Hand-over note after the customer visit

The customer, a household goods chain, wants a corded window cleaning robot with its own hand remote. The buyers are people in flats who can't safely reach their panes, many of them older. It works from one side of the pane, on double glazing too.

What they need:
- Clean panes down to 300 x 300 mm, framed or frameless. It must notice an open edge.
- Stand no more than 90 mm off the glass, because of grilles and blinds.
- Weigh 1.2 kg at most without its supply cord. One hand sets it on the pane, so the grip may be 100 mm across at most.
- Run from the adapter they already stock: 24 V, 3.75 A, 90 W, with a screwed 5.5 x 2.1 mm DC coupling.
- If the mains fails, stay on the glass for at least 20 minutes and sound an alarm.
- Take their 3.5 mm safety rope. The anchorage must bear 300 N in a fall. The supply cord must stand a pull of 60 N.
- Live with water-based cleaner and damp air. Whatever wipes the glass must come off by hand for washing.
- Let service shops load new firmware without opening the housing.
- Run the remote on two AAA cells.

Volume is 60,000 a year. The shelf price is to be about 150 euros, so the cost ex works may be 50 euros with the remote, without adapter and rope.

We mould plastics and assemble small appliances. Our toolroom builds moulds with two side slides at most, and final assembly is hand work with screwdrivers.

## Design

**Staying on the pane**

The robot may weigh 1.2 kg, so 11.8 N must hang on upright, wet glass. Magnets need a partner on the far side, and the brief allows one side only. Suction cups with a small pump hold well while they stand still, but a wiping surface leaks all the time. I take a fan, which can live with leakage. Double glazing doesn't hinder it.

The fan's wheel is 66 mm across. At 24,000 rpm its rim runs at 83 m/s, so ρu² is 8.3 kPa, and backward blades should turn a little under half of that into 3,800 Pa of suction.

**Moving with the cloth, not against it**

One layout is a pair of rubber belts beside a fixed cloth. If 100 N of suction is shared evenly, the belts grip with 50 x 0.5 = 25 N, while weight and cloth drag ask 11.8 + 50 x 0.35 = 29 N. They slip unless the cloth is relieved, and then it wipes badly.

The other layout is two round, cloth-covered discs. One stands still as the pivot while the body swings round it and the other scrubs; then they change roles. The cloth's friction becomes the grip, and the belts disappear. I choose this.

Two pads side by side are twice their diameter long. Pads of 137.4 mm on axes 138 mm apart leave 0.6 mm between them and make 275.4 mm. With the pivot in a corner of the smallest pane, the far pad reaches the same 275.4 mm in both directions.

Each pad has felt in the middle, which lets air through, and a ring of closed-cell foam from 100 to 130 mm. The cloth's edge is rounded, so it lies flat on the glass only up to 122 mm. The suction acts on a diameter between 100 and 122 mm, and both discs together hold with 60 to 89 N. One fan serves both through a shared chamber; a second fan would cost another motor and driver. The price is that a disc over an open edge robs the other one too. A pressure sensor, joined to the chamber by a silicone tube, has to notice the leak early.

**Turning a disc, and keeping it still**

With its weight acting midway between the discs, the robot asks 11.8 x 0.069 = 0.81 N m of the pivot at the mass limit. At the 1.09 kg I expect, it is 0.72 N m about the rear disc and 0.75 N m about the front one, as the battery pack lies over the rear. I estimate 0.75 to 1.2 N m for a scrubbing pad. The seal above the disc adds 8 N x 0.15 x 34.5 mm = 0.04 N m.

A plain spur train can be driven backwards, so the body would swing down when the mains fails. A one-start worm resists that without a brake. It drives a 42-tooth wheel, and a 13-tooth pinion on that wheel drives a 47-tooth output gear: 42 x 47 / 13 = 152 to 1.

A brushed 24 V can motor gives 15 mN m at 9,350 rpm. At an efficiency of 0.47 the disc gets 1.07 N m at 62 rpm, and 1.57 N m at the 1.2 A current limit. If pivoting and scrubbing take equal turns, the r.m.s. load from weight, pad and seal is up to 1.04 N m. The scrubbing torque also reacts on the pivot, so the controller turns the scrubbing disc the way that eases the weight. The other way they add up to 0.75 + 1.2 = 1.95 N m, more than the drive gives.

An upright motor would stand 24 + 16 + 47 + 5 = 92 mm off the glass before any shell covers it. So each motor lies flat, between fan and grip. The second drive is the first turned by 180 degrees, and both use the same pieces.

At the current limit the worm pushes endwise with about 27 N. A ball bearing 684 at its tip takes this both ways and spares the motor's own bearings. The wheel and pinion are acetal and the output gear is PA6. The pinion's teeth bear 1.57 N m / 23.5 mm = 67 N over 9.3 mm, about 24 MPa with a form factor of 0.3.

The stainless output shaft runs in a sealed 688 below and a 686 above, with the gear's hub as the spacer between their inner rings. A 3 mm cross pin takes the torque into the shaft, and a 10 mm hexagon takes it into the disc.

**Damp air and grease**

Walls in the chassis and one cover keep the sucked air in the chamber, away from the greased gears. Within each disc's seal three slots give 260 mm², together more than the fan inlet's 452 mm². A foam gasket closes the chamber. The exhaust cools the drive motors and leaves by the grip slots, so the main board is varnished, with its sockets, buzzer and pressure sensor masked.

The two gear pins locate the cover. They stand 190 mm apart, and two mouldings won't agree exactly over that length. One pin therefore sits in a round seat and the other in a slot with 0.4 mm to spare each way.

**Making 60,000 a year**

At this volume the housings, discs, fan wheel and gears are injection moulded; only the worm wheels' teeth are hobbed afterwards. The motor brackets are stamped, the worms and shafts turned, and foam, felt and film die-cut. The upper shell is 2.5 mm ABS. Its two grip hollows, each with 15 exhaust slots, need one slide each, which uses up our limit. The other moulds do without slides.

The cost aim decides the drives: brushed can motors, no encoders, and a gyroscope on the main board to measure the swing.

**Current, cord and rope**

The fan takes up to 2.1 A, the scrubbing disc 1.2 A, the pivot 0.4 A and the logic 0.04 A: 3.74 A of 3.75. The charger must rest while the discs turn.

For a mains failure there are four 14650 lithium cells of 1.0 Ah, 110 g as a pack. The fan alone then runs slower, at 18,500 rpm and about 2,200 Pa, and draws 1.65 A. Twenty minutes take 0.55 Ah. The shorter 14500 cells, with 0.65 Ah, suffice only while they are new and full: aged to four fifths they keep 0.52 Ah, and the robot would fall after 19 minutes. The longer ones then still have 0.80 Ah. Thicker ones don't fit between fan and cord clamp.

A part-charged pack could let the robot fall too. A gauge chip on the main board therefore measures the charge, and the controller refuses to start below 0.61 Ah, a tenth more than the fan takes. When the mains returns after a failure, the fan holds the robot and the discs rest until the charger has brought back that much. From 0.25 Ah, which aged cells keep after 20 minutes, this takes 0.36 / 0.29 = 1.2 hours or more.

The cord is fixed to the body and no lead crosses a turning joint, so no sliding contacts are needed. Its moulded collar is held by a forked clamp inside the shell. Keyed plugs of different sizes or pin counts join the harnesses to the main board; only the two drive motors share a type.

The rope enters at the rear, passes round a 5 mm steel pin and leaves by the same 8 mm hole. At 300 N the pin's top leans on the cover, so its chassis end carries 300 x 12 / 17.5 = 206 N. That is about 90 MPa of bending in the pin and 13 MPa in its plastic bore.

**Putting it together**

The chassis takes the pins, shafts, motor units, cluster gears and port board from above, then the cover with its gasket, the fan unit, the main board and the battery. Cord, button and button board go into the upper shell. Its leads are plugged in, and six screws from below close it. The seals, discs and pads come last, each disc on one M4 screw.

Pads pull off by hand. With the shell off, the fan comes out as a unit with four screws. A rubber cover, snapped in under the waist, closes off the update socket.

**What holds, and what I still owe**

- Pane of 300 mm: the robot fits and can turn, at 275.4 x 137.4 mm over the pads. Cleaning is met only in part, as the pads' rounded edges leave up to 7.5 mm unwiped along a frame, and their round shape up to 36 mm in each corner, measured on the diagonal. Round pads can't reach into a corner, so my question to you is whether these places may stay unwiped.
- Height of 90 mm: met by the housing, 80 mm at the crown. Nothing holds the cord in its drawn bend of about 82 mm, so the collar must turn it aside.
- Mass of 1.2 kg: not shown, as the expected 1.09 kg leaves only 9%; all parts, boards and leads included, must be weighed.
- Grip of 100 mm: met in the middle of the waist, 81 mm at the top and 91 mm at the foot; missed 35 mm to either side, where the foot is 101 mm wide and the hollows must go deeper.
- Adapter: the 5.5 x 2.1 mm coupling is met, the current isn't shown. It has 0.01 A to spare, less than tolerances take, and only while the controller keeps the pivot's current down, so the scrubbing disc's limit must be lowered.
- Twenty minutes: a full charge suffices, as cells aged to 0.80 Ah run the fan for 0.80 / 1.65 = 0.48 hours, or 29 minutes. Started at 0.61 Ah, the fan runs for 22, or about 21 with logic and buzzer. The run is still to be tested with aged cells. At 2,200 Pa the worst-case hold is 35 N, which needs a friction of up to 0.31, so the grip is to be tested on soaked pads.
- Alarm: a buzzer sits on the main board. Its loudness through the closed shell is to be tested.
- Open edges: to be tested, once the hold with a pad partly over the edge is worked out; if it is too weak, edge feelers must be added.
- Rope, 300 N: to be tested with a drop, as 4 mm of plastic bore hold the pin alone until it leans on the cover; if they split, the bore must be deepened.
- Cord, 60 N: to be tested, as the collar's soft shoulder bears 4.6 MPa; if it squeezes through, it needs a hard core.
- Damp and cleaner: gears closed off, board varnished; to be tested over life.
- Washable wiper: met, as only elastic holds the pads. AAA remote: met, with 22.4 x 49.6 mm for two cells of 10.5 x 44.5 mm. Firmware access: not shown, as the socket behind the 21 x 8 mm opening isn't in the model yet.
- Two slides: met, one for each grip hollow.
- Hand assembly: met only in part, as pins, bearings, worms and fan wheel need a press, and the fan wheel's front ring an ultrasonic welder. This work must be done before final assembly, at a bench of its own, whose cost has to be worked out. As the cover is pressed onto the upper bearings and gear pins, that bench must deliver the chassis with drives and cover fitted, and the fan as a finished unit.
- Cost of 50 euros: not costed, which must be done before release. One fan, twin drives, brushed motors and no encoders serve it.

The weak spots are these. A pivot pad needs a friction of 0.41 to 0.61, at a mean radius of 41 mm, to hold 0.75 N m, and somewhat more to carry the weight as well; if it is too wet, the robot reports it and stays put. At the 0.35 I took for cloth above, it holds only 0.43 to 0.64 N m and slips, so the pads need a grippier cloth. With one disc straight above the other, no weight balances the scrubbing torque, so the pivot pad must hold up to 1.2 N m, and its drive runs above its continuous 1.07 N m; whether the pad slips is to be tested. At full load half of the motor's 15 W becomes heat in the worm's mesh, inside a closed plastic room, so temperature and wear need a life test, with the scrubbing reaction on the pivot included. The worm's 5 degree lead holds only above a friction of 0.08, which greased running barely gives; I rely on the higher friction at rest and must check it with the fan shaking; if it creeps, the lead must be made smaller. Button and remote pause the drives but leave the fan running, so there is no emergency stop.

The bench for the press work isn't in the model that follows. It only has to be arranged before production starts.

design.py (build123d, millimetres) builds the pieces and their assembly, and ends with product, the parts list, where each made piece names the folder of its shop programs. Its other words: bodies: what moves as one, the first standing still; joins: how the copies of a body hold; joints: a tree, each at 0 in the pose drawn; stops: copies that meet at the end of a range; couples: gears, screws, belts and cables; followers: pushed along until they touch; cables: drawn only; order: each copy with the way it comes from, and how far; show: about six seconds of the product at work; beside: lies by the product; yearly: how many are made in a year; spec: the ratings, loads, sizes and flows of such a product; turn: leaves its place by turning; drives: what moves each axis; tools: tool points with their payload. Part 1 of 3:

FILE: design.py
"""Two-disc window cleaning robot with its remote. z is normal to the glass, +y points to the button end."""

import functools
import math

from build123d import *


# General
DRAFT = 0.6  # degrees, on bosses and ribs
WALL = 2.5  # outer shells
PLATE = 2  # floors and inner covers
RIB = 1.4
BOARD = 1.6
BOSS, PILOT, CLEAR = 6, 2.3, 3.2  # for tapping screws 2.9
SMALL_BOSS, SMALL_PILOT, SMALL_CLEAR = 4.6, 1.75, 2.4  # for tapping screws 2.2
LEAD_IN = 0.4
ROOT = 0.5  # radius at the roots of ribs, blades and bosses; between walls it is half the wall
SHUT_OFF = 4  # degrees, on edges where a mould's halves shut on each other
CRUSH, SEAT_PLAY = 0.2, 0.1  # on the diameter: a seat's ribs are so much tight, its bore so much clear

# Heights above the glass
DISC_Z, DISC_TOP = 7, 20
BELLY_Z, SEAM_Z, CROWN_Z = 22, 31, 80
FLOOR_Z = BELLY_Z + PLATE
DISC_Y = 69  # each disc's axis from the middle

# Shells. Contours: height, half width, half length, fullness (2 is an ellipse)
FLANK = [(SEAM_Z, 63, 125, 3.7), (37, 62.9, 124.8, 3.7), (42, 62.6, 124.3, 3.7), (47.5, 61.9, 123.2, 3.7), (53, 60.6, 121, 3.6), (58, 58.7, 117.3, 3.45),
         (62, 56.5, 112.2, 3.3), (65, 54.3, 106.4, 3.15), (68, 51.6, 98, 3), (70, 49.4, 90.2, 2.85), (72, 46.7, 81, 2.65), (74, 43.1, 70.2, 2.4), (75.5, 39.3, 60.7, 2.2)]
CROWN_R_ACROSS, CROWN_R_ALONG = 180, 410
CROWN_STEPS = (50, 39, 28, 18, 9, 3)  # half lengths of the crown's contours
_, HALF_WIDTH, HALF_LENGTH, _ = FLANK[0]
SEAM_RADII, SEAM_TURNS = (270, 84, 34.7, 87), (0, 0.8, 9.1, 26.6, 80, 89.2, 90)  # a quarter of the seam, as arcs; the first and last radius close it
LIP_IN, LIP_HIGH, LIP_PLAY = 1.25, 2, 0.15  # lap joint
RIM_Z = SEAM_Z + LIP_HIGH + LIP_PLAY
SHELL_GATE_WIDE, GATE_SUNK = 8, 0.6  # the upper shell's gate lies under the rim of its left flank, over a pocket so deep
SHELL_SCREWS = [(56, 0), (-56, 0), *[(x, y) for x in (15, -15) for y in (117, -117)]]
WELL = 7.4
ROPE_HOLE, ROPE_FLARE = 8, 0.6
ROPE_PIN, ROPE_WAY = (0, -116), 6  # a channel leads the 3.5 safety rope from the hole round the pin and out again
ROPE_PIN_Z, ROPE_FLOOR, ROPE_ROOF = 23.5, 27.5, 35
DUCT_WIDE = 64

# Grip hollow. Rows: y, top of the back wall (x, z), its foot (x, z), its hollowness, the floor's fall a mm
GRIP = [(0, 40.5, 70.3, 45.6, 48.6, 1.1, 0.35), (12, 40.8, 70, 45.7, 49.5, 1.1, 0.34), (24, 42, 69.4, 46.6, 52.2, 0.9, 0.31), (35, 45.2, 68.4, 50.6, 55.2, 0.5, 0.33),
        (45, 48.4, 67, 55.3, 57.1, 0.2, 0.4), (55, 50.7, 65.2, 56.8, 58, 0.1, 0.4), (65, 53.2, 66, 58.6, 59, 0.1, 0.4)]
GRIP_BLEND, GRIP_EDGE = 1.5, 0.8
VENTS, VENT_PITCH, VENT_WIDE = 15, 3.4, 1.7
VENT_TOP, VENT_BOTTOM, VENT_RISE = 69, 50.6, 3.8  # the outermost slots begin higher by the rise

# Button, light and cord
BUTTON_Y, BUTTON_D, BUTTON_PLAY, BUTTON_RISE = 73, 28, 0.25, 2.2
DISH_D, DISH_DEEP, BEZEL_D, BEZEL_DEEP = 39, 1.9, 30.8, 1
BUTTON_SEAT_Z, BUTTON_FLANGE, BUTTON_TRAVEL = 65, 1.2, 0.75
BUTTON_WALL = 1.6
BUTTON_GAP, BUTTON_STOP_D = 1.3, 13.8  # a sleeve round the switch ends the travel; the flange clears the board even when tilted
SWITCH_HIGH, SWITCH_PRELOAD = 5, 0.25  # tactile switch 6 x 6 x 5, whose soft actuator holds the button up
BUTTON_BOARD_Z = BUTTON_SEAT_Z - BUTTON_FLANGE - BUTTON_GAP - BOARD
BUTTON_SCREWS = [(20.5, BUTTON_Y), (-20.5, BUTTON_Y)]
LIGHT_Y, LIGHT_LONG, LIGHT_WIDE, LIGHT_RECESS = 39.5, 13.5, 2.8, 1.3
LIGHT_SEAT_Z = 73
CORD_Y, CORD_Z, CORD_TILT, CORD_D, COLLAR_D = -107.5, 64.5, 22, 4, 7.2
COLLAR_SEAT_Z, COLLAR_NECK, COLLAR_HEAD = 57.5, 5.2, 3  # the clamp forks the collar's neck
CLAMP_Z = COLLAR_SEAT_Z - PLATE
JACKET_Z, CORD_BEND_Z = CLAMP_Z - COLLAR_HEAD - 0.5, CORD_Z + 2  # the cord's straight end
CLAMP_SCREWS = [(10, CORD_Y), (-10, CORD_Y)]

# Update port
PORT_X, PORT_LONG, PORT_WIDE, PORT_RIM = 44.5, 27, 12, 2
LAMP_X, LAMP_HOLE = 36, 2.5
PORT_BOARD_Z = 31
PORT_SCREWS = [(PORT_X, 15.5), (PORT_X, -15.5)]

# Discs and pads
DISC_D, DISC_TEETH, DISC_TOOTH, DISC_RIM = 132, 120, 0.6, 3
NECK_D, CONE_LOW, CONE_HIGH, DISC_WALL = 99, 11.4, 13.5, 1.8
DISC_RIBS, DISC_RIB = 24, 1.3
WINDOW_IN, WINDOW_OUT, HUB_D = 41, 58, 15.4
HUB_TOP, LAND_D = 21.3, 123  # the land is a second sealing lip inside the rim
PAD_D, CLOTH, PAD_EDGE, HEM_D, HEM_BEVEL = 137.4, 3, 7.5, 101, 2.5
BACKING_D, PAD_SEAL_D = 100, 130  # air passes the felt; the closed-cell ring round it seals under the disc's rim
ELASTIC_D, ELASTIC_Z = 2, 15.2
SEAL_OUT, SEAL_IN, SEAL_FOAM, SLIP = 72, 66, 2.5, 0.25  # soft microcellular foam, 12 kPa at its squeeze of 30%, presses with 8 N

# Disc drive, about the disc's axis
SPUR_MODULE, WORM_MODULE, BACKLASH = 1, 0.8, 0.14
OUTPUT_TEETH, PINION_TEETH, WHEEL_TEETH = 47, 13, 42  # with a one-start worm 152 to 1
SHIFT = 0.3  # of the pinion's profile; the output gear has as much the other way
WORM_PITCH_D, WORM_HUB_D, WORM_LONG, WORM_NECK_D, WORM_NECK = 9.2, 7, 11, 5.4, 4
LEAD_ANGLE = math.degrees(math.asin(WORM_MODULE / WORM_PITCH_D))
WORM_LEAD = math.pi * WORM_MODULE / math.cos(math.radians(LEAD_ANGLE))
DRIVE_TURN, CLUSTER_ANGLE = 5, 50  # the whole drive is turned, so that its motor passes between fan and grip
CLUSTER_R = SPUR_MODULE * (OUTPUT_TEETH + PINION_TEETH) / 2
CLUSTER_X, CLUSTER_Y = CLUSTER_R * math.cos(math.radians(CLUSTER_ANGLE)), CLUSTER_R * math.sin(math.radians(CLUSTER_ANGLE))
WHEEL_R, WHEEL_WIDE, PINION_WIDE, OUTPUT_WIDE = WORM_LEAD * WHEEL_TEETH / math.tau, 5.8, 9.8, 9.3
MOTOR_D, MOTOR_LONG, MOTOR_CAP, MOTOR_TABS, MOTOR_TAB_R = 27.7, 47, 5.5, 5, 9  # can motor 395
MOTOR_SHAFT, MOTOR_SHAFT_LONG, MOTOR_BOSS, MOTOR_SCREW_R = 2.3, 16, 10, 8
WORM_GAP, WORM_HUB = 3, 9.3
MOTOR_X, MOTOR_Z = CLUSTER_X + WHEEL_R + WORM_PITCH_D / 2, 38.6
MOTOR_Y = CLUSTER_Y - WORM_LONG / 2 - WORM_HUB - WORM_GAP  # the can's front face
MOTOR_BACK = MOTOR_Y - MOTOR_LONG
MOTOR_PLATE, MOTOR_PLATE_WIDE, MOTOR_PLATE_TOP, MOTOR_PLATE_BEND, MOTOR_PLATE_CORNER = 1.2, 23, 8, 1, 2  # an angle, screwed to motor and chassis
FOOT_Z, FOOT_LONG, FOOT_SCREW_X, FOOT_SCREW_Y = 28.9, 9.4, 7.5, 6.2
WORM_BEARING = (4, 9, 4, 5.6, 7.4)  # ball bearing 684: bore, outside, width, and the rings' edges; it takes the worm's thrust both ways
WORM_BEARING_Y, SHOULDER, SHOULDER_D = CLUSTER_Y + WORM_LONG / 2 + WORM_NECK, 1.4, 7.7
CLIP_GROOVE, CLIP_D, CLIP, WORM_END = 3.2, 7, 0.6, 1  # E-clip DIN 6799
CLUSTER_Z, CLUSTER_WEB, CLUSTER_NOSE = 26.3, 2.5, 0.3
PIN_D, PIN_LONG, PIN_Z = 5, 20, 23  # ISO 2338
PIN_SLEEVE_D, PIN_SLEEVE, PIN_FOOT_D = 7.4, 4, 22  # each pin's boss stands on a flat cone and reaches up into the pinion, so that it holds the pin upright by itself
PIN_SLOT, ROPE_PIN_PLAY = 0.4, 0.4  # the rear pin locates the cover; in it the front pin and the worms' bearings have so much room each way along the pins' line, the rope pin so much on its diameter
PIN_SEAT_Z, PIN_CAP_Z = CLUSTER_Z - 0.1, CLUSTER_Z + PINION_WIDE + CLUSTER_WEB + CLUSTER_NOSE + 0.3  # the bosses of chassis and cover leave the gear 0.4 of end play
LOWER_BEARING, UPPER_BEARING = (8, 16, 5, 10.6, 13.4), (6, 13, 5, 8.2, 10.7)  # ball bearings 688 and 686
LOWER_BEARING_Z, UPPER_BEARING_Z, PRESS, TIGHT = 23, 37, 0.04, 0.008  # the journals are m5
SHAFT_Z, HEXAGON, HEXAGON_Z, HEXAGON_TOP, SPIGOT_D, HUB_THREAD = 11.2, 10, 12.8, 22.4, 6.6, 8.5  # the hub screw's washer seats on the spigot
GEAR_Z, GEAR_SEAT_D, GEAR_LIP, GEAR_WEB = LOWER_BEARING_Z + LOWER_BEARING[2], 7.9, 1.2, 2
DRIVE_PIN_D, DRIVE_PIN_LONG, DRIVE_PIN_Z, DRIVE_PIN_HOLE = 3, 20, 30.2, 2.98  # ISO 2338

# Gear rooms and suction chamber: walls of the chassis under one cover. The damp air passes only the chamber
OUTPUT_ROOM, WHEEL_ROOM, WORM_ROOM, ROOM_WALL, ROOM_CORNER = 24.85, 18.3, 6.2, 1.7, 1.4
CHAMBER = [(31, 25), (18.5, 36), (18.5, 60), (-10, 79), (-34, 79), (-34, 36), (-31, 26)]  # the middle of its wall; the rear half is the same, turned
CHAMBER_BAY = 26.1  # its wall runs round each gear room at this radius
CHAMBER_WALL, CHAMBER_CORNER, GASKET, GASKET_WIDE, GASKET_GAP = 1.8, 3.5, 1.5, 4, 1
AIR_R, AIR_WIDE, AIR_SLOTS = 29.4, 4.2, [(167, 203), (215, 248), (260, 292)]  # three slots in the floor, from angle to angle about the disc's axis
COVER_Z, BLISTER_Z, BLISTER = 39.5, 42.5, 1.6
COVER_TOP, DECK_Z = COVER_Z + PLATE, BLISTER_Z + PLATE
COVER_SCREWS = [((24, 47.5), (19.4, 51.6)), ((-39.4, 74.5), (-34, 74.5)), ((-14, 99), (-10.9, 92.3)), ((27, 115), (25.2, 111))]  # each with the point of the wall that it is tied to
FAN_SCREWS = [((36.2, 22), (31, 22)), ((-36.2, 22), (-31, 22))]
LEAD_D = 1.4

# Fan
INLET_D, IMPELLER_D, BLADES, BLADE, BLADE_HIGH, BLADE_SWEEP = 24, 66, 9, 1.2, 7, 70
SHROUD_Z, SHROUD, BLADE_SEAT, IMPELLER_BACK, IMPELLER_GATE_R = 43, 1.4, 0.4, 1.5, 4.4
BLADE_Z = SHROUD_Z + SHROUD - BLADE_SEAT
FAN_D, FAN_TOP, OUTLET_WIDE, OUTLET_HIGH, GUARD_HIGH = 76, 57.5, 33, 12, 18
BALANCE_RIM = 1.2
LEAD_CLIP_X, LEAD_CLIP_Y, LEAD_CLIP, LEAD_CLIP_LONG, LEAD_CLIP_THROAT = 26.5, 13, 4.4, 4, 1.2
FAN_MOTOR_D, FAN_BELL_D, FAN_MOTOR_HIGH, FAN_SHAFT, FAN_PILOT, FAN_BOLT_R = 36, 30, 17.5, 4, 12, 13
FAN_BOLTS = [(FAN_BOLT_R * math.cos(a), FAN_BOLT_R * math.sin(a)) for a in (math.radians(30 + 120 * k) for k in range(3))]

# Battery and main board
CELL_D, PACK_LONG, PACK_X, PACK_Y, TAPE = 14.4, 67, 8, -71, 1  # four cells 14650
MAIN_BOARD_Z = 46.5
MAIN_TOP = MAIN_BOARD_Z + BOARD
MAIN_OUTLINE = [(-47, 44.5), (18, 44.5), (18, 104), (-34, 104), (-47, 91)]
BOARD_POSTS, BOARD_PILLAR = [(1, 49), (-6, 98)], (-42.5, 66)  # on the cover, on the chassis
NIPPLE, NIPPLE_D, NIPPLE_HIGH, SENSOR, SENSOR_HIGH, TUBE_D, TUBE_BORE = (-27.5, 33.5), 3, 6, (-13, 53.5), 10, 4, 2.5
SERIES = {"VH": (3.96, 3.9, 8.5, 10.9, 16.5), "XH": (2.5, 4.9, 5.75, 7, 9.8), "PH": (2, 3.9, 4.5, 6, 8)}  # JST: pitch, length beyond the pins, depth, height, height with the plug
SOCKETS = {"supply": ("VH", 2, -38, 49.9, 0), "battery": ("XH", 3, -25, 49, 0), "fan": ("XH", 4, -26, 57.5, 0), "rear motor": ("PH", 2, -40, 57.5, 0),
           "button": ("PH", 4, -30, 65.5, 0), "front motor": ("PH", 2, 13.5, 50, 90), "port": ("PH", 5, 13.5, 61, 90)}
PLUG_Y, PLUG_D = -275, 12  # the cord's coupling

# Remote, about the middle of its round key
REMOTE_AT, REMOTE_ANGLE = (119, -13), 28
REMOTE = [(0, 21.5), (9, 20.2), (16.5, 15.7), (21.6, 7.8), (23.1, -2), (22.6, -13), (21.7, -26), (20.4, -40), (18.8, -54), (16.7, -66), (13.9, -77), (10.2, -85), (5.5, -89.8), (0, -91.3)]
REMOTE_SEAM, REMOTE_HIGH, REMOTE_WALL, REMOTE_EDGE = 11, 18, 1.8, 5
RING_KEY, MIDDLE_KEY, ROUND_KEY, ROUND_KEYS = 35, 13, 10.4, [(0, -45), (0, -63.5)]
ARC_KEY_IN, ARC_KEY_OUT, ARC_KEY_WIDE, ARC_KEY_PITCH = 25.6, 32, 10.2, 11.7
KEY_PLAY, KEY_GAP, KEY_PROUD = 0.2, 1, 1.2
WEB_WIDE, WEB, KEY_TRAVEL = 0.8, 0.55, 0.5  # about 3 N a key
REMOTE_BOARD_Z, REMOTE_BOARD, KEY_FOOT = 13, 1.2, 1.3
PIPS, PIP_D = [(0, -36), (0, -54)], 2  # they pin the keypad to the board
REMOTE_SCREWS, REMOTE_SCREW_Z = [(16.6, -15), (-16.6, -15), (0, -78)], 9.6
BAY_FRONT, BAY_BACK, BAY_WIDE, AAA_X, AAA_Z = -8, -57.6, 22.4, 5.5, 7.2  # for two cells AAA, 10.5 x 44.5
AAA_D, AAA_LONG, CONTACT, CONTACT_NUB = 10.3, 44.3, 0.4, 0.8
PLUS_GAP, PLUS_AHEAD = 4.5, 0.4  # shoulders beside each plus contact keep a reversed cell off it
DOOR, DOOR_WIDE, DOOR_BACK, DOOR_SCREW = 1.6, 24.6, -66, (0, -62)
TONGUE_X, TONGUE_Z, TONGUE_WIDE = -1, REMOTE_WALL + 0.1, 5
KEY_CONTACTS = [(0, 0), (0, 12.5), (0, -12.5), (12.5, 0), (-12.5, 0), (0, -28.8), (11.5, -26.3), (-11.5, -26.3), *ROUND_KEYS]

UP = (Align.CENTER, Align.CENTER, Align.MIN)
DOWN = (Align.CENTER, Align.CENTER, Align.MAX)
DRIVES = [Rot(0, 0, turn) * Pos(0, DISC_Y) * Rot(0, 0, DRIVE_TURN) for turn in (0, 180)]  # front, rear


# Features that many pieces share

def both_ends(points):
    return [(way * x, way * y) for way in (1, -1) for x, y in points]


def prism(sketch, z0, z1, draft=DRAFT, mode=Mode.ADD):
    """The sketch drawn from height z0 to z1, narrowing by the draft."""
    solids = [Solid.extrude_taper(f, (0, 0, abs(z1 - z0)), draft) if draft else Solid.extrude(f, (0, 0, abs(z1 - z0)))
              for f in (face if face.normal_at().Z > 0 else -face for face in sketch.faces())]
    add([(s if z1 > z0 else s.mirror(Plane.XY)).moved(Pos(0, 0, z0)) for s in solids], mode=mode)


def turned(profile, places=((0, 0),), mode=Mode.ADD):
    """The outline (radius, height) revolved about an upright axis at each place."""
    solid = Solid.revolve(Face(Wire.make_polygon([(r, 0, z) for r, z in profile])), 360, Axis.Z)
    add([solid.moved(p if isinstance(p, Location) else Pos(*p)) for p in places], mode=mode)


def posts(places, d, z0, z1, draft=DRAFT, mode=Mode.ADD):
    """Round bosses, d across at their free end z1."""
    turned([(0, z0), (d / 2 + abs(z1 - z0) * math.tan(math.radians(draft)), z0), (d / 2, z1), (0, z1)], places, mode)


def bosses(places, d, z1):
    """Posts that rise from the chassis's floor with a radius."""
    r = d / 2 + (z1 - FLOOR_Z) * math.tan(math.radians(DRAFT))
    with BuildPart(mode=Mode.PRIVATE) as boss:
        with BuildSketch(Plane.XZ) as section:
            Polygon((0, FLOOR_Z - 0.5), (r + 2 * ROOT, FLOOR_Z - 0.5), (r + 2 * ROOT, FLOOR_Z), (r, FLOOR_Z), (d / 2, z1), (0, z1), align=None)
            fillet(section.vertices().sort_by_distance((r, FLOOR_Z))[0], ROOT)
        revolve(axis=Axis.Z)
    add([boss.part.moved(p if isinstance(p, Location) else Pos(*p)) for p in places])


def holes(places, d, z0, z1, lead_in=0):
    """Straight holes from their mouth z0 to z1."""
    way = math.copysign(lead_in, z1 - z0)
    turned([(0, z0), (d / 2 + lead_in, z0), *([(d / 2, z0 + way)] if lead_in else []), (d / 2, z1), (0, z1)], places, Mode.SUBTRACT)


def pilots(places, d, z0, z1):
    """Cored holes for tapping screws, d across half way down the thread."""
    way, slope = math.copysign(LEAD_IN, z1 - z0), math.tan(math.radians(DRAFT))
    r = d / 2 + 1.3 * d * slope
    turned([(0, z0), (r + LEAD_IN, z0), (r, z0 + way), (r - abs(z1 - z0 - way) * slope, z1), (0, z1)], places, Mode.SUBTRACT)


def seats(places, d, z0, z1, count):
    """Drafted seats from their mouth z0, whose crush ribs grip a bearing of diameter d."""
    way, r = math.copysign(1, z1 - z0), (d + SEAT_PLAY) / 2
    mouth = r + abs(z1 - z0) * math.tan(math.radians(DRAFT))
    with BuildPart() as core:
        turned([(0, z0), (mouth + LEAD_IN, z0), (mouth, z0 + way * LEAD_IN), (r, z1), (0, z1)])
        turned([(0, z0 + way * 0.45), (0.2, z0 + way * 0.45), (0.6, z0 + way), (0.6, z1 + way), (0, z1 + way)],
               [polar((d - CRUSH) / 2 + 0.6, math.tau * (k + 0.5) / count) for k in range(count)], Mode.SUBTRACT)
    add([core.part.moved(p if isinstance(p, Location) else Pos(*p)) for p in places], mode=Mode.SUBTRACT)


def strips(lines, thick):
    """A rectangle along each line."""
    with BuildSketch() as plan:
        for a, b in lines:
            with Locations(Pos((a[0] + b[0]) / 2, (a[1] + b[1]) / 2) * Rot(0, 0, math.degrees(math.atan2(b[1] - a[1], b[0] - a[0])))):
                Rectangle(math.dist(a, b), thick)
    return plan.sketch


def rounded(x0, x1, y0, y1, radius):
    with BuildSketch() as plan:
        with Locations(((x0 + x1) / 2, (y0 + y1) / 2)):
            RectangleRounded(abs(x1 - x0), abs(y1 - y0), radius)
    return plan.sketch


def circle(radius, at=(0, 0)):
    with BuildSketch() as plan:
        with Locations(at):
            Circle(radius)
    return plan.sketch


def hexagon(across):
    with BuildSketch() as plan:
        RegularPolygon(across / 2, 6, major_radius=False)
    return plan.sketch


def polar(r, angle):
    return r * math.cos(angle), r * math.sin(angle)


def involute(teeth, module, shift=0, helix=0, more=0):
    """A 20 degree gear's outline, grown by so much, with a tooth on +x."""
    slant, flank = math.cos(math.radians(helix)), math.tan(math.radians(20))
    pitch = module * teeth / 2 / slant
    base, tip, root = pitch * math.cos(math.atan(flank / slant)), pitch + (1 + shift) * module + more, pitch - (1.25 - shift) * module + more
    roll = lambda r: math.tan(a := math.acos(min(base / r, 1))) - a
    half = lambda r: ((math.pi + 4 * shift * flank) * module - BACKLASH) / (4 * pitch * slant) + more / base + roll(pitch) - roll(r)
    edges, step, foot = [], math.tau / teeth, base if base > root + 0.3 else root
    for k in range(teeth):
        rise, fall = ([polar(r, k * step + side * half(r)) for r in (root, foot, 0.55 * foot + 0.45 * tip, tip)] for side in (-1, 1))
        edges += [Edge.make_three_point_arc(*rise[1:]), Edge.make_line(rise[3], fall[3]), Edge.make_three_point_arc(*fall[:0:-1]),
                  Edge.make_line(fall[0], polar(root, (k + 1) * step - half(root)))]
        if foot > root:
            edges += [Edge.make_line(*rise[:2]), Edge.make_line(*fall[:2])]
    return Face(Wire(edges))


def spur(teeth, shift, z0, z1):
    """Teeth that narrow by the draft from height z0 to z1. Pinion and gear narrow opposite ways, and so touch over their whole face."""
    more = abs(z1 - z0) / 2 * math.tan(math.radians(DRAFT))
    add(Solid.make_loft([involute(teeth, SPUR_MODULE, shift, more=m).outer_wire().moved(Pos(0, 0, z)) for z, m in ((z0, more), (z1, -more))], ruled=True))


# The skin

def contour(z, a, b, n, count=40):
    """A level superellipse."""
    turns = [polar(1, math.tau * (k / count + 1 / 8)) for k in range(count)]
    points = [(a * c / r, b * s / r, z) for c, s in turns for r in [(abs(c) ** n + abs(s) ** n) ** (1 / n)]]
    return Wire([Edge.make_spline(points, periodic=True, parameters=list(range(count + 1)))])


def seam_line(inset):
    """The plan of the shell joint, that far inside the skin."""
    turns = [math.radians(t) for t in SEAM_TURNS]
    steps = [Vector(*polar(1, b)) - Vector(*polar(1, a)) for a, b in zip(turns, turns[1:])]
    rest = Vector(-HALF_WIDTH, HALF_LENGTH) - sum((step * r for step, r in zip(steps[1:-1], SEAM_RADII)), Vector())
    area = steps[0].cross(steps[-1]).Z
    radii = [rest.cross(steps[-1]).Z / area, *SEAM_RADII, steps[0].cross(rest).Z / area]
    at, arcs = Vector(HALF_WIDTH - inset, 0), []
    for r, a, b in zip(radii, turns, turns[1:]):
        centre = at - Vector(*polar(r - inset, a))
        arcs.append([centre + Vector(*polar(r - inset, t)) for t in (a, (a + b) / 2, b)])
        at = arcs[-1][-1]
    flip = lambda p, x, y: (p.X * x, p.Y * y)
    edges = [Edge.make_three_point_arc(*(flip(p, x, y) for p in arc)) for arc in arcs[1:-1] for x in (1, -1) for y in (1, -1)]
    edges += [Edge.make_three_point_arc(flip(arcs[0][2], x, -1), flip(arcs[0][0], x, 1), flip(arcs[0][2], x, 1)) for x in (1, -1)]
    edges += [Edge.make_three_point_arc(flip(arcs[-1][0], -1, y), flip(arcs[-1][2], 1, y), flip(arcs[-1][0], 1, y)) for y in (1, -1)]
    return Face(Wire(edges))


@functools.cache
def dome(inset=0):
    """The upper shell's body, or what lies that far inside it."""
    rows = FLANK + [(CROWN_Z - b * b / (2 * CROWN_R_ALONG), b * math.sqrt(CROWN_R_ACROSS / CROWN_R_ALONG), b, 2) for b in CROWN_STEPS]
    rings = []
    for k, (z, a, b, n) in enumerate(rows):
        low, high = rows[max(k - 1, 0)], rows[min(k + 1, len(rows) - 1)]
        leans = [math.atan2(low[i] - high[i], high[0] - low[0]) for i in (1, 2)]
        sink = sum(map(math.sin, leans)) / 2
        a, b = (v - inset * (1 - sink * math.sin(t)) / math.cos(t) for v, t in zip((a, b), leans))
        rings.append(contour(z - inset * sink - (k == 0 and inset > 0), a, b, n))
    return Solid.make_loft(rings)


@functools.cache
def tub(inset=0, floor=BELLY_Z, top=SEAM_Z):
    """The lower shell's body, or what lies that far inside it."""
    with BuildPart() as body:
        prism(seam_line(inset), floor, top, draft=0)
        fillet(body.edges().group_by(Axis.Z)[0], SEAM_Z - floor - 0.3)
    return body.part


@functools.cache
def grip(inset=0):
    """The right grip hollow under its lip; with an inset, the bulge that it makes inside the shell."""
    sections = []
    for y, top_x, top_z, foot_x, foot_z, hollow, fall in [(-r[0], *r[1:]) for r in GRIP[:0:-1]] + GRIP:
        top, foot, out = Vector(top_x, y, top_z), Vector(foot_x, y, foot_z), Vector(1, 0, -fall).normalized()
        along = (top - foot).normalized()
        back, under = Vector(-along.Z, 0, along.X), Vector(out.Z, 0, -out.X)
        top, foot = top + back * inset, foot + (back + under) * (inset / (1 + back.dot(under)))
        a, b = foot + along * (GRIP_BLEND + inset / 2), foot + out * (GRIP_BLEND + inset / 2)
        far = foot + out * ((100 - foot.X) / out.X)
        lip = Vector(top.X - 1, y, 100) if inset else Vector(top.X + 0.9 * (100 - top.Z), y, 100)
        corners = [b, far, Vector(100, y, 100), lip, top]
        sections.append(Wire([Edge.make_three_point_arc(top, (top + a) / 2 + back * hollow, a), Edge.make_bezier(a, foot, b),
                              *(Edge.make_line(p, q) for p, q in zip(corners, corners[1:]))]))
    return Solid.make_loft(sections)


def grips(inset=0):
    return [grip(inset), grip(inset).rotate(Axis.Z, 180)]


def on_crown(y):
    """The plane that touches the crown on its centre line."""
    return Pos(0, y, CROWN_Z - y * y / (2 * CROWN_R_ALONG)) * Rot(-math.degrees(math.atan(y / CROWN_R_ALONG)), 0, 0)


def light_outline(more):
    with BuildSketch() as plan:
        SlotOverall(LIGHT_LONG + 2 * more, LIGHT_WIDE + 2 * more, rotation=90)
    return plan.sketch


def rope_hole():
    """Its edge is rounded on both sides of the wall."""
    r, wide = ROPE_HOLE / 2, ROPE_HOLE / 2 + ROPE_FLARE
    with BuildPart() as hole:
        with BuildSketch(Plane((0, -HALF_LENGTH, SEAM_Z))):
            with BuildLine():
                Polyline((wide, -0.1), (wide, -36), (0, -36), (0, WALL + 2), (wide, WALL + 2), (wide, WALL + 0.3))
                ThreePointArc((wide, WALL + 0.3), (r, WALL / 2), (wide, -0.1))
            make_face()
        revolve(axis=Axis((0, 0, SEAM_Z), (0, 1, 0)))
    return hole.part


def to_wall(x, y):
    """From a shell screw to just inside the skin."""
    return ((x, y), (math.copysign(HALF_WIDTH - LIP_IN - 0.4, x), y)) if not y else ((x, y), (x, math.copysign(HALF_LENGTH - LIP_IN - 0.7, y)))


@functools.cache
def make_upper_shell():
    board_top = BUTTON_BOARD_Z + BOARD
    button, collar = [(0, BUTTON_Y)], [(0, CORD_Y)]
    with BuildPart() as dish:
        turned([(0, -DISH_DEEP), (BEZEL_D / 2 + 0.8, -DISH_DEEP), (DISH_D / 2, 0), (DISH_D / 2, 1), (0, 1)], [on_crown(BUTTON_Y)])
        posts(button, BEZEL_D, BUTTON_SEAT_Z, CROWN_Z, draft=0, mode=Mode.SUBTRACT)
        posts([on_crown(BUTTON_Y)], BEZEL_D + 2, -BEZEL_DEEP, 0.8, draft=0)
    with BuildPart() as recess:
        prism(light_outline(LIGHT_RECESS + 0.6), 0.5, -0.6, draft=35)
    with BuildPart() as room:
        add(dome(WALL))
        add(grips(WALL), mode=Mode.SUBTRACT)
        fillet(room.faces().sort_by(SortBy.AREA)[-1].inner_wires().edges(), PLATE / 2)
        turned([(0, -DISH_DEEP - PLATE), (BEZEL_D / 2 + 2, -DISH_DEEP - PLATE), (DISH_D / 2 + 3, -1), (0, -1)], [on_crown(BUTTON_Y)], Mode.SUBTRACT)
        posts(button, BUTTON_D + 4, CROWN_Z, BUTTON_SEAT_Z, mode=Mode.SUBTRACT)  # the button's guide
        posts(BUTTON_SCREWS, SMALL_BOSS, CROWN_Z, board_top, mode=Mode.SUBTRACT)
        prism(Pos(0, LIGHT_Y) * light_outline(1.7), CROWN_Z, LIGHT_SEAT_Z, mode=Mode.SUBTRACT)
        posts(collar, COLLAR_D + 3.2, CROWN_Z, COLLAR_SEAT_Z, mode=Mode.SUBTRACT)
        posts(CLAMP_SCREWS, SMALL_BOSS, CROWN_Z, COLLAR_SEAT_Z, mode=Mode.SUBTRACT)
        posts(SHELL_SCREWS, BOSS - 0.2, 62, SEAM_Z + 1, mode=Mode.SUBTRACT)
        prism(strips([to_wall(*p) for p in SHELL_SCREWS], RIB + 0.6), 62, SEAM_Z + 3, mode=Mode.SUBTRACT)
    with BuildPart() as shell:
        add(dome())
        add(grips(), mode=Mode.SUBTRACT)
        fillet(shell.faces().sort_by(SortBy.AREA)[-1].inner_wires().edges(), GRIP_EDGE)
        add([dish.part, recess.part.moved(on_crown(LIGHT_Y))], mode=Mode.SUBTRACT)
        add(room.part, mode=Mode.SUBTRACT)
        prism(seam_line(LIP_IN - LIP_PLAY), SEAM_Z - 1, RIM_Z, draft=0, mode=Mode.SUBTRACT)  # rebate for the chassis's lip
        with BuildSketch(Plane.YZ) as vents:
            for k in range(-(VENTS // 2), VENTS // 2 + 1):
                part = (k / (VENTS // 2)) ** 2
                low, high = VENT_BOTTOM + VENT_RISE * part, VENT_TOP - 0.9 * part
                with Locations((k * VENT_PITCH, (low + high) / 2)):
                    SlotOverall(high - low, VENT_WIDE, rotation=90)
        extrude(vents.sketch, GRIP[0][3] + 2.5, both=True, mode=Mode.SUBTRACT)
        posts(button, BUTTON_D + 2 * BUTTON_PLAY - 0.1, BUTTON_SEAT_Z - 1, CROWN_Z - 2, mode=Mode.SUBTRACT)
        prism(strips([((0, BUTTON_Y), (0, BUTTON_Y - BUTTON_D / 2 - 3))], 2.5), BUTTON_SEAT_Z - 1, BUTTON_SEAT_Z + 2.5, draft=0, mode=Mode.SUBTRACT)  # keyway
        prism(Pos(0, LIGHT_Y) * light_outline(0.15), LIGHT_SEAT_Z - 1, CROWN_Z, mode=Mode.SUBTRACT)
        posts(collar, COLLAR_D, COLLAR_SEAT_Z - 1, CORD_Z + 4, mode=Mode.SUBTRACT)
        pilots(SHELL_SCREWS[:2], PILOT, RIM_Z, RIM_Z + 8.6)
        pilots(SHELL_SCREWS[2:], PILOT, RIM_Z, RIM_Z + 20)
        pilots(BUTTON_SCREWS, SMALL_PILOT, board_top, board_top + 5.8)
        pilots(CLAMP_SCREWS, SMALL_PILOT, COLLAR_SEAT_Z, COLLAR_SEAT_Z + 5)
        add(rope_hole(), mode=Mode.SUBTRACT)
    return shell.part


def chamber(more):
    """The suction chamber's plan, that far outside the middle of its wall."""
    with BuildSketch() as plan:
        Polygon(*both_ends(CHAMBER), align=None)
        with Locations(*both_ends([(0, DISC_Y)])):
            Circle(CHAMBER_BAY, mode=Mode.SUBTRACT)
        fillet(plan.vertices(), CHAMBER_CORNER)
        offset(amount=more)
    return plan.sketch


def gear_room(more):
    """The plans of the rooms for output gear, worm wheel, motor plate and worm, grown by so much."""
    corner = max(ROOM_CORNER, 0.5 + more)
    with BuildSketch() as wheel:
        add(circle(WHEEL_ROOM + more, (CLUSTER_X, CLUSTER_Y)))
        split(bisect_by=Plane.XZ.offset(-MOTOR_Y - 3), keep=Keep.BOTTOM)
    return [circle(OUTPUT_ROOM + more), wheel.sketch,
            rounded(CLUSTER_X - 4, MOTOR_X + MOTOR_PLATE_WIDE / 2 + 0.25 + more, MOTOR_Y + 0.1 + ROOM_WALL - more, MOTOR_Y + FOOT_LONG + 0.7 + more, corner),
            rounded(MOTOR_X - WORM_ROOM - 1, MOTOR_X + WORM_ROOM + more, MOTOR_Y + 5, WORM_BEARING_Y - SHOULDER + more, corner)]


def worm_seat(more, inward=0):
    """The plan of the pocket for the worm's bearing, grown by so much, and by that much more toward the wheel."""
    _, d, wide, *_ = WORM_BEARING
    return rounded(MOTOR_X - d / 2 - more - inward, MOTOR_X + d / 2 + more, WORM_BEARING_Y - more, WORM_BEARING_Y + wide + more, 0.05 + more)


def lying(radius, y0, y1):
    """A cylinder about the motor's axis."""
    return Solid.make_cylinder(radius, y1 - y0, Plane((MOTOR_X, y0, MOTOR_Z), z_dir=(0, 1, 0), x_dir=(0, 0, -1)))


def at_drives(solid):
    return [solid.moved(place) for place in DRIVES]


COVER_POINTS, FAN_POINTS = (both_ends([p for p, _ in screws]) for screws in (COVER_SCREWS, FAN_SCREWS))
COVER_TIES = list(zip(*(both_ends(points) for points in zip(*COVER_SCREWS, *FAN_SCREWS))))
PINS = [place * Pos(CLUSTER_X, CLUSTER_Y) for place in DRIVES]
FEET = [place * Pos(MOTOR_X + x, MOTOR_Y + FOOT_SCREW_Y) for place in DRIVES for x in (FOOT_SCREW_X, -FOOT_SCREW_X)]
WORM_SEAT_END = WORM_BEARING_Y + WORM_BEARING[2] + SHOULDER
ROPE_ROOM = PIN_D / 2 + ROPE_WAY


def gate_pocket():
    """In the chassis's rim, outside the lip: room for the vestige of the upper shell's gate."""
    with BuildPart() as pocket:
        prism(strips([((0, 0), (-HALF_WIDTH - 2, 0))], SHELL_GATE_WIDE + 0.6), SEAM_Z - GATE_SUNK, SEAM_Z, draft=-45)
        prism(seam_line(LIP_IN), BELLY_Z, RIM_Z, draft=0, mode=Mode.SUBTRACT)
    return pocket.part

@functools.cache
def make_chassis():
    root, lip_top, wall_top, seat_top = FLOOR_Z - 0.5, SEAM_Z + LIP_HIGH, COVER_Z - GASKET_GAP, GEAR_Z
    bearing, half_plate = LOWER_BEARING[1], MOTOR_PLATE_WIDE / 2 + 0.15
    with BuildSketch() as joined:  # the rooms of one drive; the walls' edges between them are rounded
        add(gear_room(0))
        offset(amount=ROOT)
        offset(amount=-ROOT)
    with BuildPart() as rooms:
        prism(joined.sketch, COVER_Z, FLOOR_Z)
        fillet(rooms.faces().sort_by(Axis.Z)[0].edges(), PLATE / 2)
    with BuildPart() as case:  # the lower half of one gear case
        for plan in (*gear_room(ROOM_WALL), worm_seat(SHOULDER + 0.15, inward=2)):
            prism(plan, root, COVER_Z)
        add(rooms.part, mode=Mode.SUBTRACT)
        prism(worm_seat(0.07), COVER_Z, root - 0.1, mode=Mode.SUBTRACT)
        prism(strips([((MOTOR_X, WORM_BEARING_Y - 0.5), (MOTOR_X, WORM_SEAT_END - 0.9))], RIB + 0.4), root, MOTOR_Z - WORM_BEARING[1] / 2)  # under the worm's bearing
        add(lying(SHOULDER_D / 2, CLUSTER_Y, WORM_SEAT_END + 1), mode=Mode.SUBTRACT)
        prism(strips([((MOTOR_X, CLUSTER_Y), (MOTOR_X, WORM_SEAT_END + 1))], SHOULDER_D), MOTOR_Z, COVER_Z, draft=0, mode=Mode.SUBTRACT)
        prism(strips([((MOTOR_X, MOTOR_Y - 1), (MOTOR_X, MOTOR_Y + 3))], 2 * half_plate + 0.2), COVER_Z, FOOT_Z, mode=Mode.SUBTRACT)  # the motor plate closes this gap
        prism(rounded(CLUSTER_X, MOTOR_X, MOTOR_Y - 0.7, MOTOR_Y + 3, 0.2), COVER_Z, CLUSTER_Z + OUTPUT_WIDE, mode=Mode.SUBTRACT)  # the wheel's rim passes here
    with BuildPart() as hubs:  # of one drive's output shaft and gear pin
        bosses([(0, 0)], bearing + 4.4, seat_top)
        turned([(0, root), (PIN_FOOT_D / 2, root), (PIN_FOOT_D / 2, FLOOR_Z - 0.1), (PIN_D / 2 + 2.2, CLUSTER_Z - 0.8), (PIN_D / 2 + 2.15, PIN_SEAT_Z), (0, PIN_SEAT_Z)], [(CLUSTER_X, CLUSTER_Y)])
        posts([(CLUSTER_X, CLUSTER_Y)], PIN_SLEEVE_D, PIN_SEAT_Z, PIN_SEAT_Z + PIN_SLEEVE)
        prism(strips([(polar(bearing / 2 + 1, a), polar(OUTPUT_ROOM + 1, a)) for a in (math.radians(CLUSTER_ANGLE + 60 * k) for k in range(6))], RIB + 0.2), root, CLUSTER_Z - 0.7)
    with BuildPart() as saddle:  # under the motor's tail
        prism(strips([((MOTOR_X - 11, MOTOR_BACK + 9), (MOTOR_X + 16, MOTOR_BACK + 9))], RIB + 0.2), root, MOTOR_Z - 11)
        add(lying(MOTOR_D / 2 + 0.03, MOTOR_BACK, MOTOR_Y), mode=Mode.SUBTRACT)
    with BuildPart() as rope_guide:
        posts([ROPE_PIN], 2 * (ROPE_ROOM + RIB), root, COVER_Z)
        posts([ROPE_PIN], 2 * ROPE_ROOM - 0.2, COVER_Z, root, mode=Mode.SUBTRACT)
        prism(strips([((0, WALL + 0.7 - HALF_LENGTH), (0, -HALF_LENGTH - 5))], 3 * ROPE_ROOM), COVER_Z, lip_top - 0.5, mode=Mode.SUBTRACT)
        posts([ROPE_PIN], PIN_D + 4.4, root, ROPE_FLOOR)
    with BuildPart() as inside:
        prism(chamber(CHAMBER_WALL / 2 + 0.15), root, wall_top)
        prism(chamber(-CHAMBER_WALL / 2), wall_top, root - 0.1, mode=Mode.SUBTRACT)
        add([*at_drives(case.part), *at_drives(saddle.part)])
        prism(seam_line(0), root - 0.1, FLOOR_Z, draft=0)
        fillet(inside.edges(Select.NEW), PLATE / 2)  # the walls' feet
        add([*at_drives(hubs.part), rope_guide.part])
        prism(chamber(GASKET_WIDE / 2 + 0.2), wall_top, COVER_Z, draft=0, mode=Mode.SUBTRACT)  # room for the gasket
        bosses(COVER_POINTS + FAN_POINTS, BOSS, COVER_Z)
        prism(strips(COVER_TIES, RIB + 0.2), root, wall_top - 1.5)
        bosses(FEET, SMALL_BOSS, FOOT_Z)
        bosses([BOARD_PILLAR], BOSS, MAIN_BOARD_Z)
        bosses(PORT_SCREWS, SMALL_BOSS, PORT_BOARD_Z)
        posts(SHELL_SCREWS, WELL + 2.8, root, RIM_Z)
        prism(strips([to_wall(*p) for p in SHELL_SCREWS], WELL), root, lip_top - 0.5)
        add(tub(LIP_IN + 0.5, BELLY_Z + 0.8, CROWN_Z), mode=Mode.INTERSECT)
    with BuildSketch() as air_slots:
        for start, end in AIR_SLOTS:
            SlotArc(Edge.make_circle(AIR_R, start_angle=start, end_angle=end), AIR_WIDE)
    with BuildPart() as chassis:
        add(tub())
        prism(seam_line(LIP_IN), SEAM_Z, lip_top, draft=0)  # lip
        add(tub(WALL, FLOOR_Z, RIM_Z), mode=Mode.SUBTRACT)
        prism(strips([((0, 0), (0, -HALF_LENGTH))], ROPE_HOLE + 2 * ROPE_FLARE + 0.4), SEAM_Z, lip_top, draft=0, mode=Mode.SUBTRACT)
        add(inside.part)
        add(gate_pocket(), mode=Mode.SUBTRACT)
        turned([(SEAL_IN / 2 - 1.4, BELLY_Z), (SEAL_IN / 2 - 0.2, BELLY_Z), (SEAL_IN / 2 - 0.3, BELLY_Z - 1.2), (SEAL_IN / 2 - 1.3, BELLY_Z - 1.2)], DRIVES)  # centres the seal ring
        for place in DRIVES:
            prism(place * air_slots.sketch, BELLY_Z, FLOOR_Z + PLATE / 2, draft=0, mode=Mode.SUBTRACT)
        seats(DRIVES, bearing, seat_top, LOWER_BEARING_Z, 12)
        holes(DRIVES, bearing - 2.4, LOWER_BEARING_Z, BELLY_Z - 1)
        holes(PINS, PIN_D - PRESS, PIN_SEAT_Z + PIN_SLEEVE, PIN_Z, 0.3)
        holes([ROPE_PIN], PIN_D - PRESS, ROPE_FLOOR, ROPE_PIN_Z, 0.3)
        pilots(COVER_POINTS + FAN_POINTS, PILOT, COVER_Z, FLOOR_Z + 1)
        pilots([BOARD_PILLAR], PILOT, MAIN_BOARD_Z, FLOOR_Z + 1)
        pilots(PORT_SCREWS, SMALL_PILOT, PORT_BOARD_Z, FLOOR_Z)
        pilots(FEET, SMALL_PILOT, FOOT_Z, PIN_Z)
        posts(SHELL_SCREWS, WELL - 0.2, BELLY_Z - 1, SEAM_Z - 0.2, mode=Mode.SUBTRACT)
        holes(SHELL_SCREWS, CLEAR, SEAM_Z - 0.2, RIM_Z)
        prism(rounded(-DUCT_WIDE / 2, DUCT_WIDE / 2, -30, 30, 3), BELLY_Z, BELLY_Z + 0.4, draft=0, mode=Mode.SUBTRACT)
        prism(Pos(PORT_X, 0) * port_opening(0), BELLY_Z, FLOOR_Z, draft=0, mode=Mode.SUBTRACT)
        holes([(LAMP_X, 0)], LAMP_HOLE, BELLY_Z, FLOOR_Z)
        add(rope_hole(), mode=Mode.SUBTRACT)
    return chassis.part


def port_opening(more):
    x, y = PORT_WIDE / 2 - PORT_RIM + more, PORT_LONG / 2 - PORT_RIM - 1 + more
    return rounded(-x, x, -y, y, 1.8 + more)


def make_port_cover():
    with BuildPart() as cover:
        prism(rounded(-PORT_WIDE / 2, PORT_WIDE / 2, -PORT_LONG / 2, PORT_LONG / 2, 1.5), 0, -1, draft=0)
        prism(rounded(-PORT_WIDE / 2 + 1.5, PORT_WIDE / 2 - 1.5, PORT_LONG / 2 - 2.5, PORT_LONG / 2 - 0.5, 0.5), -1, -1.6, draft=0)  # nail grip
        prism(port_opening(0), 0, PLATE + 0.1, draft=0)
        prism(port_opening(0.4), PLATE + 0.1, PLATE + 1.1, draft=30)  # barb
        prism(port_opening(-1.1), PLATE + 1.1, 0, draft=0, mode=Mode.SUBTRACT)
    return cover.part


def make_button():
    """Stands on its flange, about its axis."""
    top = Pos(0, -BUTTON_Y, BUTTON_FLANGE - BUTTON_SEAT_Z) * on_crown(BUTTON_Y) * Pos(0, 0, BUTTON_RISE - BEZEL_DEEP + 0.2)
    ball = (BUTTON_D ** 2 / 4 + BUTTON_RISE ** 2) / (2 * BUTTON_RISE)
    r, stop = BUTTON_STOP_D / 2, BUTTON_TRAVEL - BUTTON_GAP
    with BuildPart() as hollow:
        posts([(0, 0)], BUTTON_D - 3.4, stop - 1, 14)
        with Locations(top * Pos(0, 0, -ball)):
            Sphere(ball - BUTTON_WALL, rotation=(0, 90, 90), mode=Mode.INTERSECT)
        fillet(hollow.faces().filter_by(GeomType.SPHERE).edges(), BUTTON_WALL / 2)
        posts([(0, 0)], 2, 14, SWITCH_HIGH - SWITCH_PRELOAD - BUTTON_GAP, mode=Mode.SUBTRACT)  # stem
        turned([(r - 0.9, stop), (r, stop), (r + 0.15, 14), (r - 1.05, 14)], mode=Mode.SUBTRACT)  # sleeve
        fillet([e for e in hollow.edges(Select.NEW) if e.center().Z > 0], ROOT)
    with BuildPart() as button:
        posts([(0, 0)], BUTTON_D - 0.2, BUTTON_FLANGE, 14)
        posts([(0, 0)], BUTTON_STOP_D + 2, BUTTON_FLANGE, stop - 0.5)
        with Locations(top * Pos(0, 0, -ball)):
            Sphere(ball, rotation=(0, 90, 90), mode=Mode.INTERSECT)
        Cylinder(BUTTON_D / 2 + 1.8, BUTTON_FLANGE, align=UP)
        prism(strips([((0, 1 - BUTTON_D / 2), (0, -BUTTON_D / 2 - 1.5))], 2), BUTTON_FLANGE, BUTTON_FLANGE + 2, draft=0)  # key
        add(hollow.part, mode=Mode.SUBTRACT)
    return button.part


def make_light_guide():
    """About the top of its flange; its two feet stand on the button board."""
    foot = BUTTON_BOARD_Z + BOARD - LIGHT_SEAT_Z
    with BuildPart() as guide:
        prism(light_outline(0.05), 0, CROWN_Z - LIGHT_SEAT_Z)
        split(bisect_by=Plane(Pos(0, -LIGHT_Y, -LIGHT_SEAT_Z - 0.2) * on_crown(LIGHT_Y)), keep=Keep.BOTTOM)
        prism(light_outline(1.5), 0, -1.5, draft=0)
        prism(light_outline(0.1), -1.5, foot)
        prism(strips([((-4, 0), (4, 0))], 8), foot, foot + 2, draft=3, mode=Mode.SUBTRACT)  # room for the lamps
    return guide.part


def collar_neck(more):
    """Round toward the front, with two flats that key it in the clamp."""
    with BuildSketch() as plan:
        with Locations((0, -COLLAR_D / 2)):
            SlotCenterToCenter(COLLAR_D, COLLAR_NECK + more, rotation=90)
    return plan.sketch


def make_cord_collar():
    """About the top of its neck. No part of it is wider than the shell's hole, which it enters from outside."""
    with BuildPart() as groove:
        Cylinder(COLLAR_D, PLATE, align=DOWN)
        prism(collar_neck(0), -PLATE, 0, draft=0, mode=Mode.SUBTRACT)
    with BuildPart() as collar:
        posts([(0, 0)], COLLAR_D, -PLATE - COLLAR_HEAD, CROWN_Z - COLLAR_SEAT_Z, draft=0)
        split(bisect_by=Plane(Pos(0, 0, CORD_Z - COLLAR_SEAT_Z + 0.5) * Rot(CORD_TILT, 0, 0)), keep=Keep.BOTTOM)
        fillet(collar.faces().filter_by(GeomType.PLANE).edges(), 0.5)
        add(groove.part, mode=Mode.SUBTRACT)
        Cylinder(CORD_D / 2, 40, mode=Mode.SUBTRACT)
    return collar.part


def make_cord_end():
    """The straight end of the cord, on which the collar is moulded; about the top of the collar's neck."""
    with BuildPart() as end:
        posts([(0, 0)], CORD_D, JACKET_Z - COLLAR_SEAT_Z, CORD_BEND_Z - COLLAR_SEAT_Z, draft=0)
    return end.part


def make_cord_clamp():
    with BuildPart() as clamp:
        with BuildSketch():
            add(rounded(-CLAMP_SCREWS[0][0] - 3.5, CLAMP_SCREWS[0][0] + 3.5, -4, 6.5, 3))
            add(collar_neck(0.05), mode=Mode.SUBTRACT)
            with Locations(*[(x, 0) for x, _ in CLAMP_SCREWS]):
                Circle(SMALL_CLEAR / 2, mode=Mode.SUBTRACT)
        extrude(amount=PLATE)
    return clamp.part


# Chamber and fan

def blisters(more):
    """The room that one drive needs above the cover's underside, grown by so much."""
    with BuildPart() as room:
        add(lying(WORM_ROOM + more, MOTOR_Y + 1, WORM_BEARING_Y - SHOULDER + more))
        add(lying(WORM_BEARING[1] / 2 + more, WORM_BEARING_Y - PIN_SLOT - more, WORM_BEARING_Y + WORM_BEARING[2] + min(PIN_SLOT + more, SHOULDER)))  # the chassis alone holds the bearing endwise
        split(bisect_by=Plane.XY.offset(COVER_Z), keep=Keep.TOP)
        prism(circle(WHEEL_ROOM + more, (CLUSTER_X, CLUSTER_Y)), COVER_Z, BLISTER_Z + more, draft=2)
        prism(rounded(CLUSTER_X + 4, MOTOR_X + MOTOR_PLATE_WIDE / 2 + more, MOTOR_Y + 0.8, MOTOR_Y + FOOT_LONG + 0.5 + more, 0.5), COVER_Z, BLISTER_Z + more, draft=2)
    return room.part


def worm_mouth():
    """The open end of the worm's blister, which the motor plate closes."""
    with BuildPart() as mouth:
        prism(rounded(OUTPUT_ROOM + ROOM_WALL, MOTOR_X + MOTOR_D, MOTOR_Y - 12, MOTOR_Y + MOTOR_PLATE + 0.1, 0.5), COVER_Z, DECK_Z + 3, draft=-SHUT_OFF)
    return mouth.part


def pin_slot(more):
    """The plan of the front gear pin's seat in the cover, grown by so much. It points at the rear pin."""
    x, y, _ = PINS[0].position
    with BuildSketch() as plan:
        with Locations((x, y)):
            SlotCenterToCenter(2 * PIN_SLOT, PIN_D - PRESS + 2 * more, rotation=math.degrees(math.atan2(y, x)))
    return plan.sketch


@functools.cache
def make_chamber_cover():
    pack_x0, pack_x1, pack_y0, pack_y1 = PACK_X - PACK_LONG / 2, PACK_X + PACK_LONG / 2, PACK_Y - 2 * CELL_D, PACK_Y + 2 * CELL_D
    _, bearing, bearing_wide, *_ = UPPER_BEARING
    with BuildSketch() as rope_tab:
        add(circle(ROPE_ROOM + RIB, ROPE_PIN))
        add(strips([(ROPE_PIN, (0, pack_y0))], 2 * ROPE_ROOM))
        split(bisect_by=Plane.XZ.offset(HALF_LENGTH - WALL - 1.2), keep=Keep.BOTTOM)
    with BuildSketch() as plan:
        add([chamber(GASKET_WIDE / 2), rope_tab.sketch])
        Circle(FAN_D / 2 + 1.6)
        for place in DRIVES:
            add([place * room for room in (*gear_room(BLISTER), worm_seat(SHOULDER))])
        for way in (1, -1):
            add(rounded(-34 * way, 12 * way, 40 * way, 103 * way, 8))
        add(rounded(20, pack_x1 + 3.5, -88, -45, 4))  # under the battery's end
        with Locations(*COVER_POINTS, *FAN_POINTS):
            Circle(BOSS / 2 + 0.8)
        add(strips(COVER_TIES, BOSS + 1.6))
    with BuildPart() as cover:
        prism(Face(plan.face().outer_wire()), COVER_Z, COVER_TOP, draft=0)
        add(at_drives(blisters(BLISTER)))
        prism(strips([((x, -45), (x, -94)) for x in (-14, 0, 14, 24)] + [((-19, y), (pack_x1 + 1.1, y)) for y in (-53, -DISC_Y, -85)], RIB), COVER_TOP, DECK_Z, draft=0)  # the battery's deck
        prism(strips([((x, 55), (x, 90)) for x in (-14, 0)] + [((-26, y), (16, y)) for y in (DISC_Y, 85)], RIB), COVER_TOP, DECK_Z - 1, draft=0)
        prism(strips([((-9, pack_y1 + 1.1), (16, pack_y1 + 1.1)), ((-12, pack_y0 - 1.1), (6, pack_y0 - 1.1)), ((pack_x1 + 1.1, -47), (pack_x1 + 1.1, -62)),
                      ((pack_x1 + 1.1, -79), (pack_x1 + 1.1, -86)), ((pack_x0 - 1.1, -82), (pack_x0 - 1.1, -92))], RIB + 0.2), COVER_TOP, DECK_Z + TAPE + CELL_D / 2)  # and its fence
        add(at_drives(blisters(0)) + at_drives(worm_mouth()) + at_drives(lying(SHOULDER_D / 2, CLUSTER_Y, WORM_SEAT_END + 1)), mode=Mode.SUBTRACT)
        posts(DRIVES, bearing + 4.4, COVER_TOP, DECK_Z)
        posts(DRIVES, bearing + 4.4, COVER_Z, UPPER_BEARING_Z)
        posts(PINS, PIN_D + 4, BLISTER_Z, PIN_CAP_Z)
        posts(PINS, PIN_D + 3, BLISTER_Z + 1, DECK_Z)
        posts([ROPE_PIN], PIN_D + 3.6, COVER_TOP, DECK_Z + 0.5)
        posts([ROPE_PIN], PIN_D + 4, COVER_Z, ROPE_ROOF)
        posts(BOARD_POSTS, BOSS, COVER_TOP, MAIN_BOARD_Z)
        posts(BOARD_POSTS, BOSS - 1, COVER_Z, COVER_Z - 3)
        r = NIPPLE_D / 2
        turned([(0, COVER_TOP), (r, COVER_TOP), (r, COVER_TOP + 2.8), (r + 0.15, COVER_TOP + 3.3), (r - 0.05, COVER_TOP + NIPPLE_HIGH), (0, COVER_TOP + NIPPLE_HIGH)], [NIPPLE])  # barbed
        posts([(0, 0)], INLET_D + 2.8, COVER_TOP, COVER_TOP + 2)
        turned([(0, COVER_Z), (INLET_D / 2 + 1.2, COVER_Z), (INLET_D / 2 + 0.1, COVER_Z + 1.2), (INLET_D / 2, COVER_TOP + 2), (0, COVER_TOP + 2)], mode=Mode.SUBTRACT)
        with BuildPart():  # two arcs centre the fan housing
            turned([(FAN_D / 2 - PLATE - 1.3, COVER_TOP), (FAN_D / 2 - PLATE - 0.1, COVER_TOP), (FAN_D / 2 - PLATE - 0.3, COVER_TOP + 1.2), (FAN_D / 2 - PLATE - 1.3, COVER_TOP + 1.2)])
            prism(strips([((-FAN_D, 0), (FAN_D, 0))], OUTLET_WIDE + 2), COVER_TOP, DECK_Z, draft=0, mode=Mode.SUBTRACT)
        seats(DRIVES, bearing, UPPER_BEARING_Z, UPPER_BEARING_Z + bearing_wide, 12)
        posts(DRIVES, bearing - 2.4, UPPER_BEARING_Z + 1, BLISTER_Z + 0.3, draft=3, mode=Mode.SUBTRACT)
        holes(PINS[1:], PIN_D - PRESS, PIN_CAP_Z, PIN_Z + PIN_LONG + 0.2, 0.3)
        prism(pin_slot(0), PIN_CAP_Z, PIN_Z + PIN_LONG + 0.2, draft=0, mode=Mode.SUBTRACT)
        prism(pin_slot(0.3), PIN_CAP_Z, PIN_CAP_Z + 0.4, draft=45, mode=Mode.SUBTRACT)  # lead-in
        posts([ROPE_PIN], PIN_D + ROPE_PIN_PLAY, ROPE_ROOF, ROPE_PIN_Z + PIN_LONG + 0.2, mode=Mode.SUBTRACT)
        holes([ROPE_PIN], PIN_D, ROPE_ROOF, COVER_Z, 0.6)  # lead-in
        holes(COVER_POINTS + FAN_POINTS, CLEAR, COVER_TOP, COVER_Z)
        pilots(BOARD_POSTS, PILOT, MAIN_BOARD_Z, COVER_Z - 1.6)
        posts([NIPPLE], 0.9, COVER_Z, COVER_TOP + NIPPLE_HIGH, draft=1, mode=Mode.SUBTRACT)
    return cover.part


def make_chamber_gasket():
    with BuildPart() as gasket:
        with BuildSketch():
            add(chamber(GASKET_WIDE / 2))
            add(chamber(-GASKET_WIDE / 2 + 0.8), mode=Mode.SUBTRACT)
        extrude(amount=GASKET)
    return gasket.part


def outlets():
    with BuildPart() as cut:
        prism(strips([((-FAN_D, 0), (FAN_D, 0))], OUTLET_WIDE), 0, OUTLET_HIGH, draft=3)
    return cut.part


LEAD_CLIPS = [Pos(x * LEAD_CLIP_X, y * LEAD_CLIP_Y) for x in (1, -1) for y in (1, -1)]


def clip_windows():
    """The way for the leads under each clip's hooks, open through the roof of the fan housing."""
    roof = FAN_TOP - COVER_TOP
    with BuildPart() as cut:
        prism(strips([((0, -LEAD_CLIP_LONG / 2 - 0.6), (0, LEAD_CLIP_LONG / 2 + 0.6))], LEAD_CLIP + 0.6), roof - PLATE - 0.1, roof + LEAD_CLIP, draft=3)
    return [cut.part.moved(place) for place in LEAD_CLIPS]
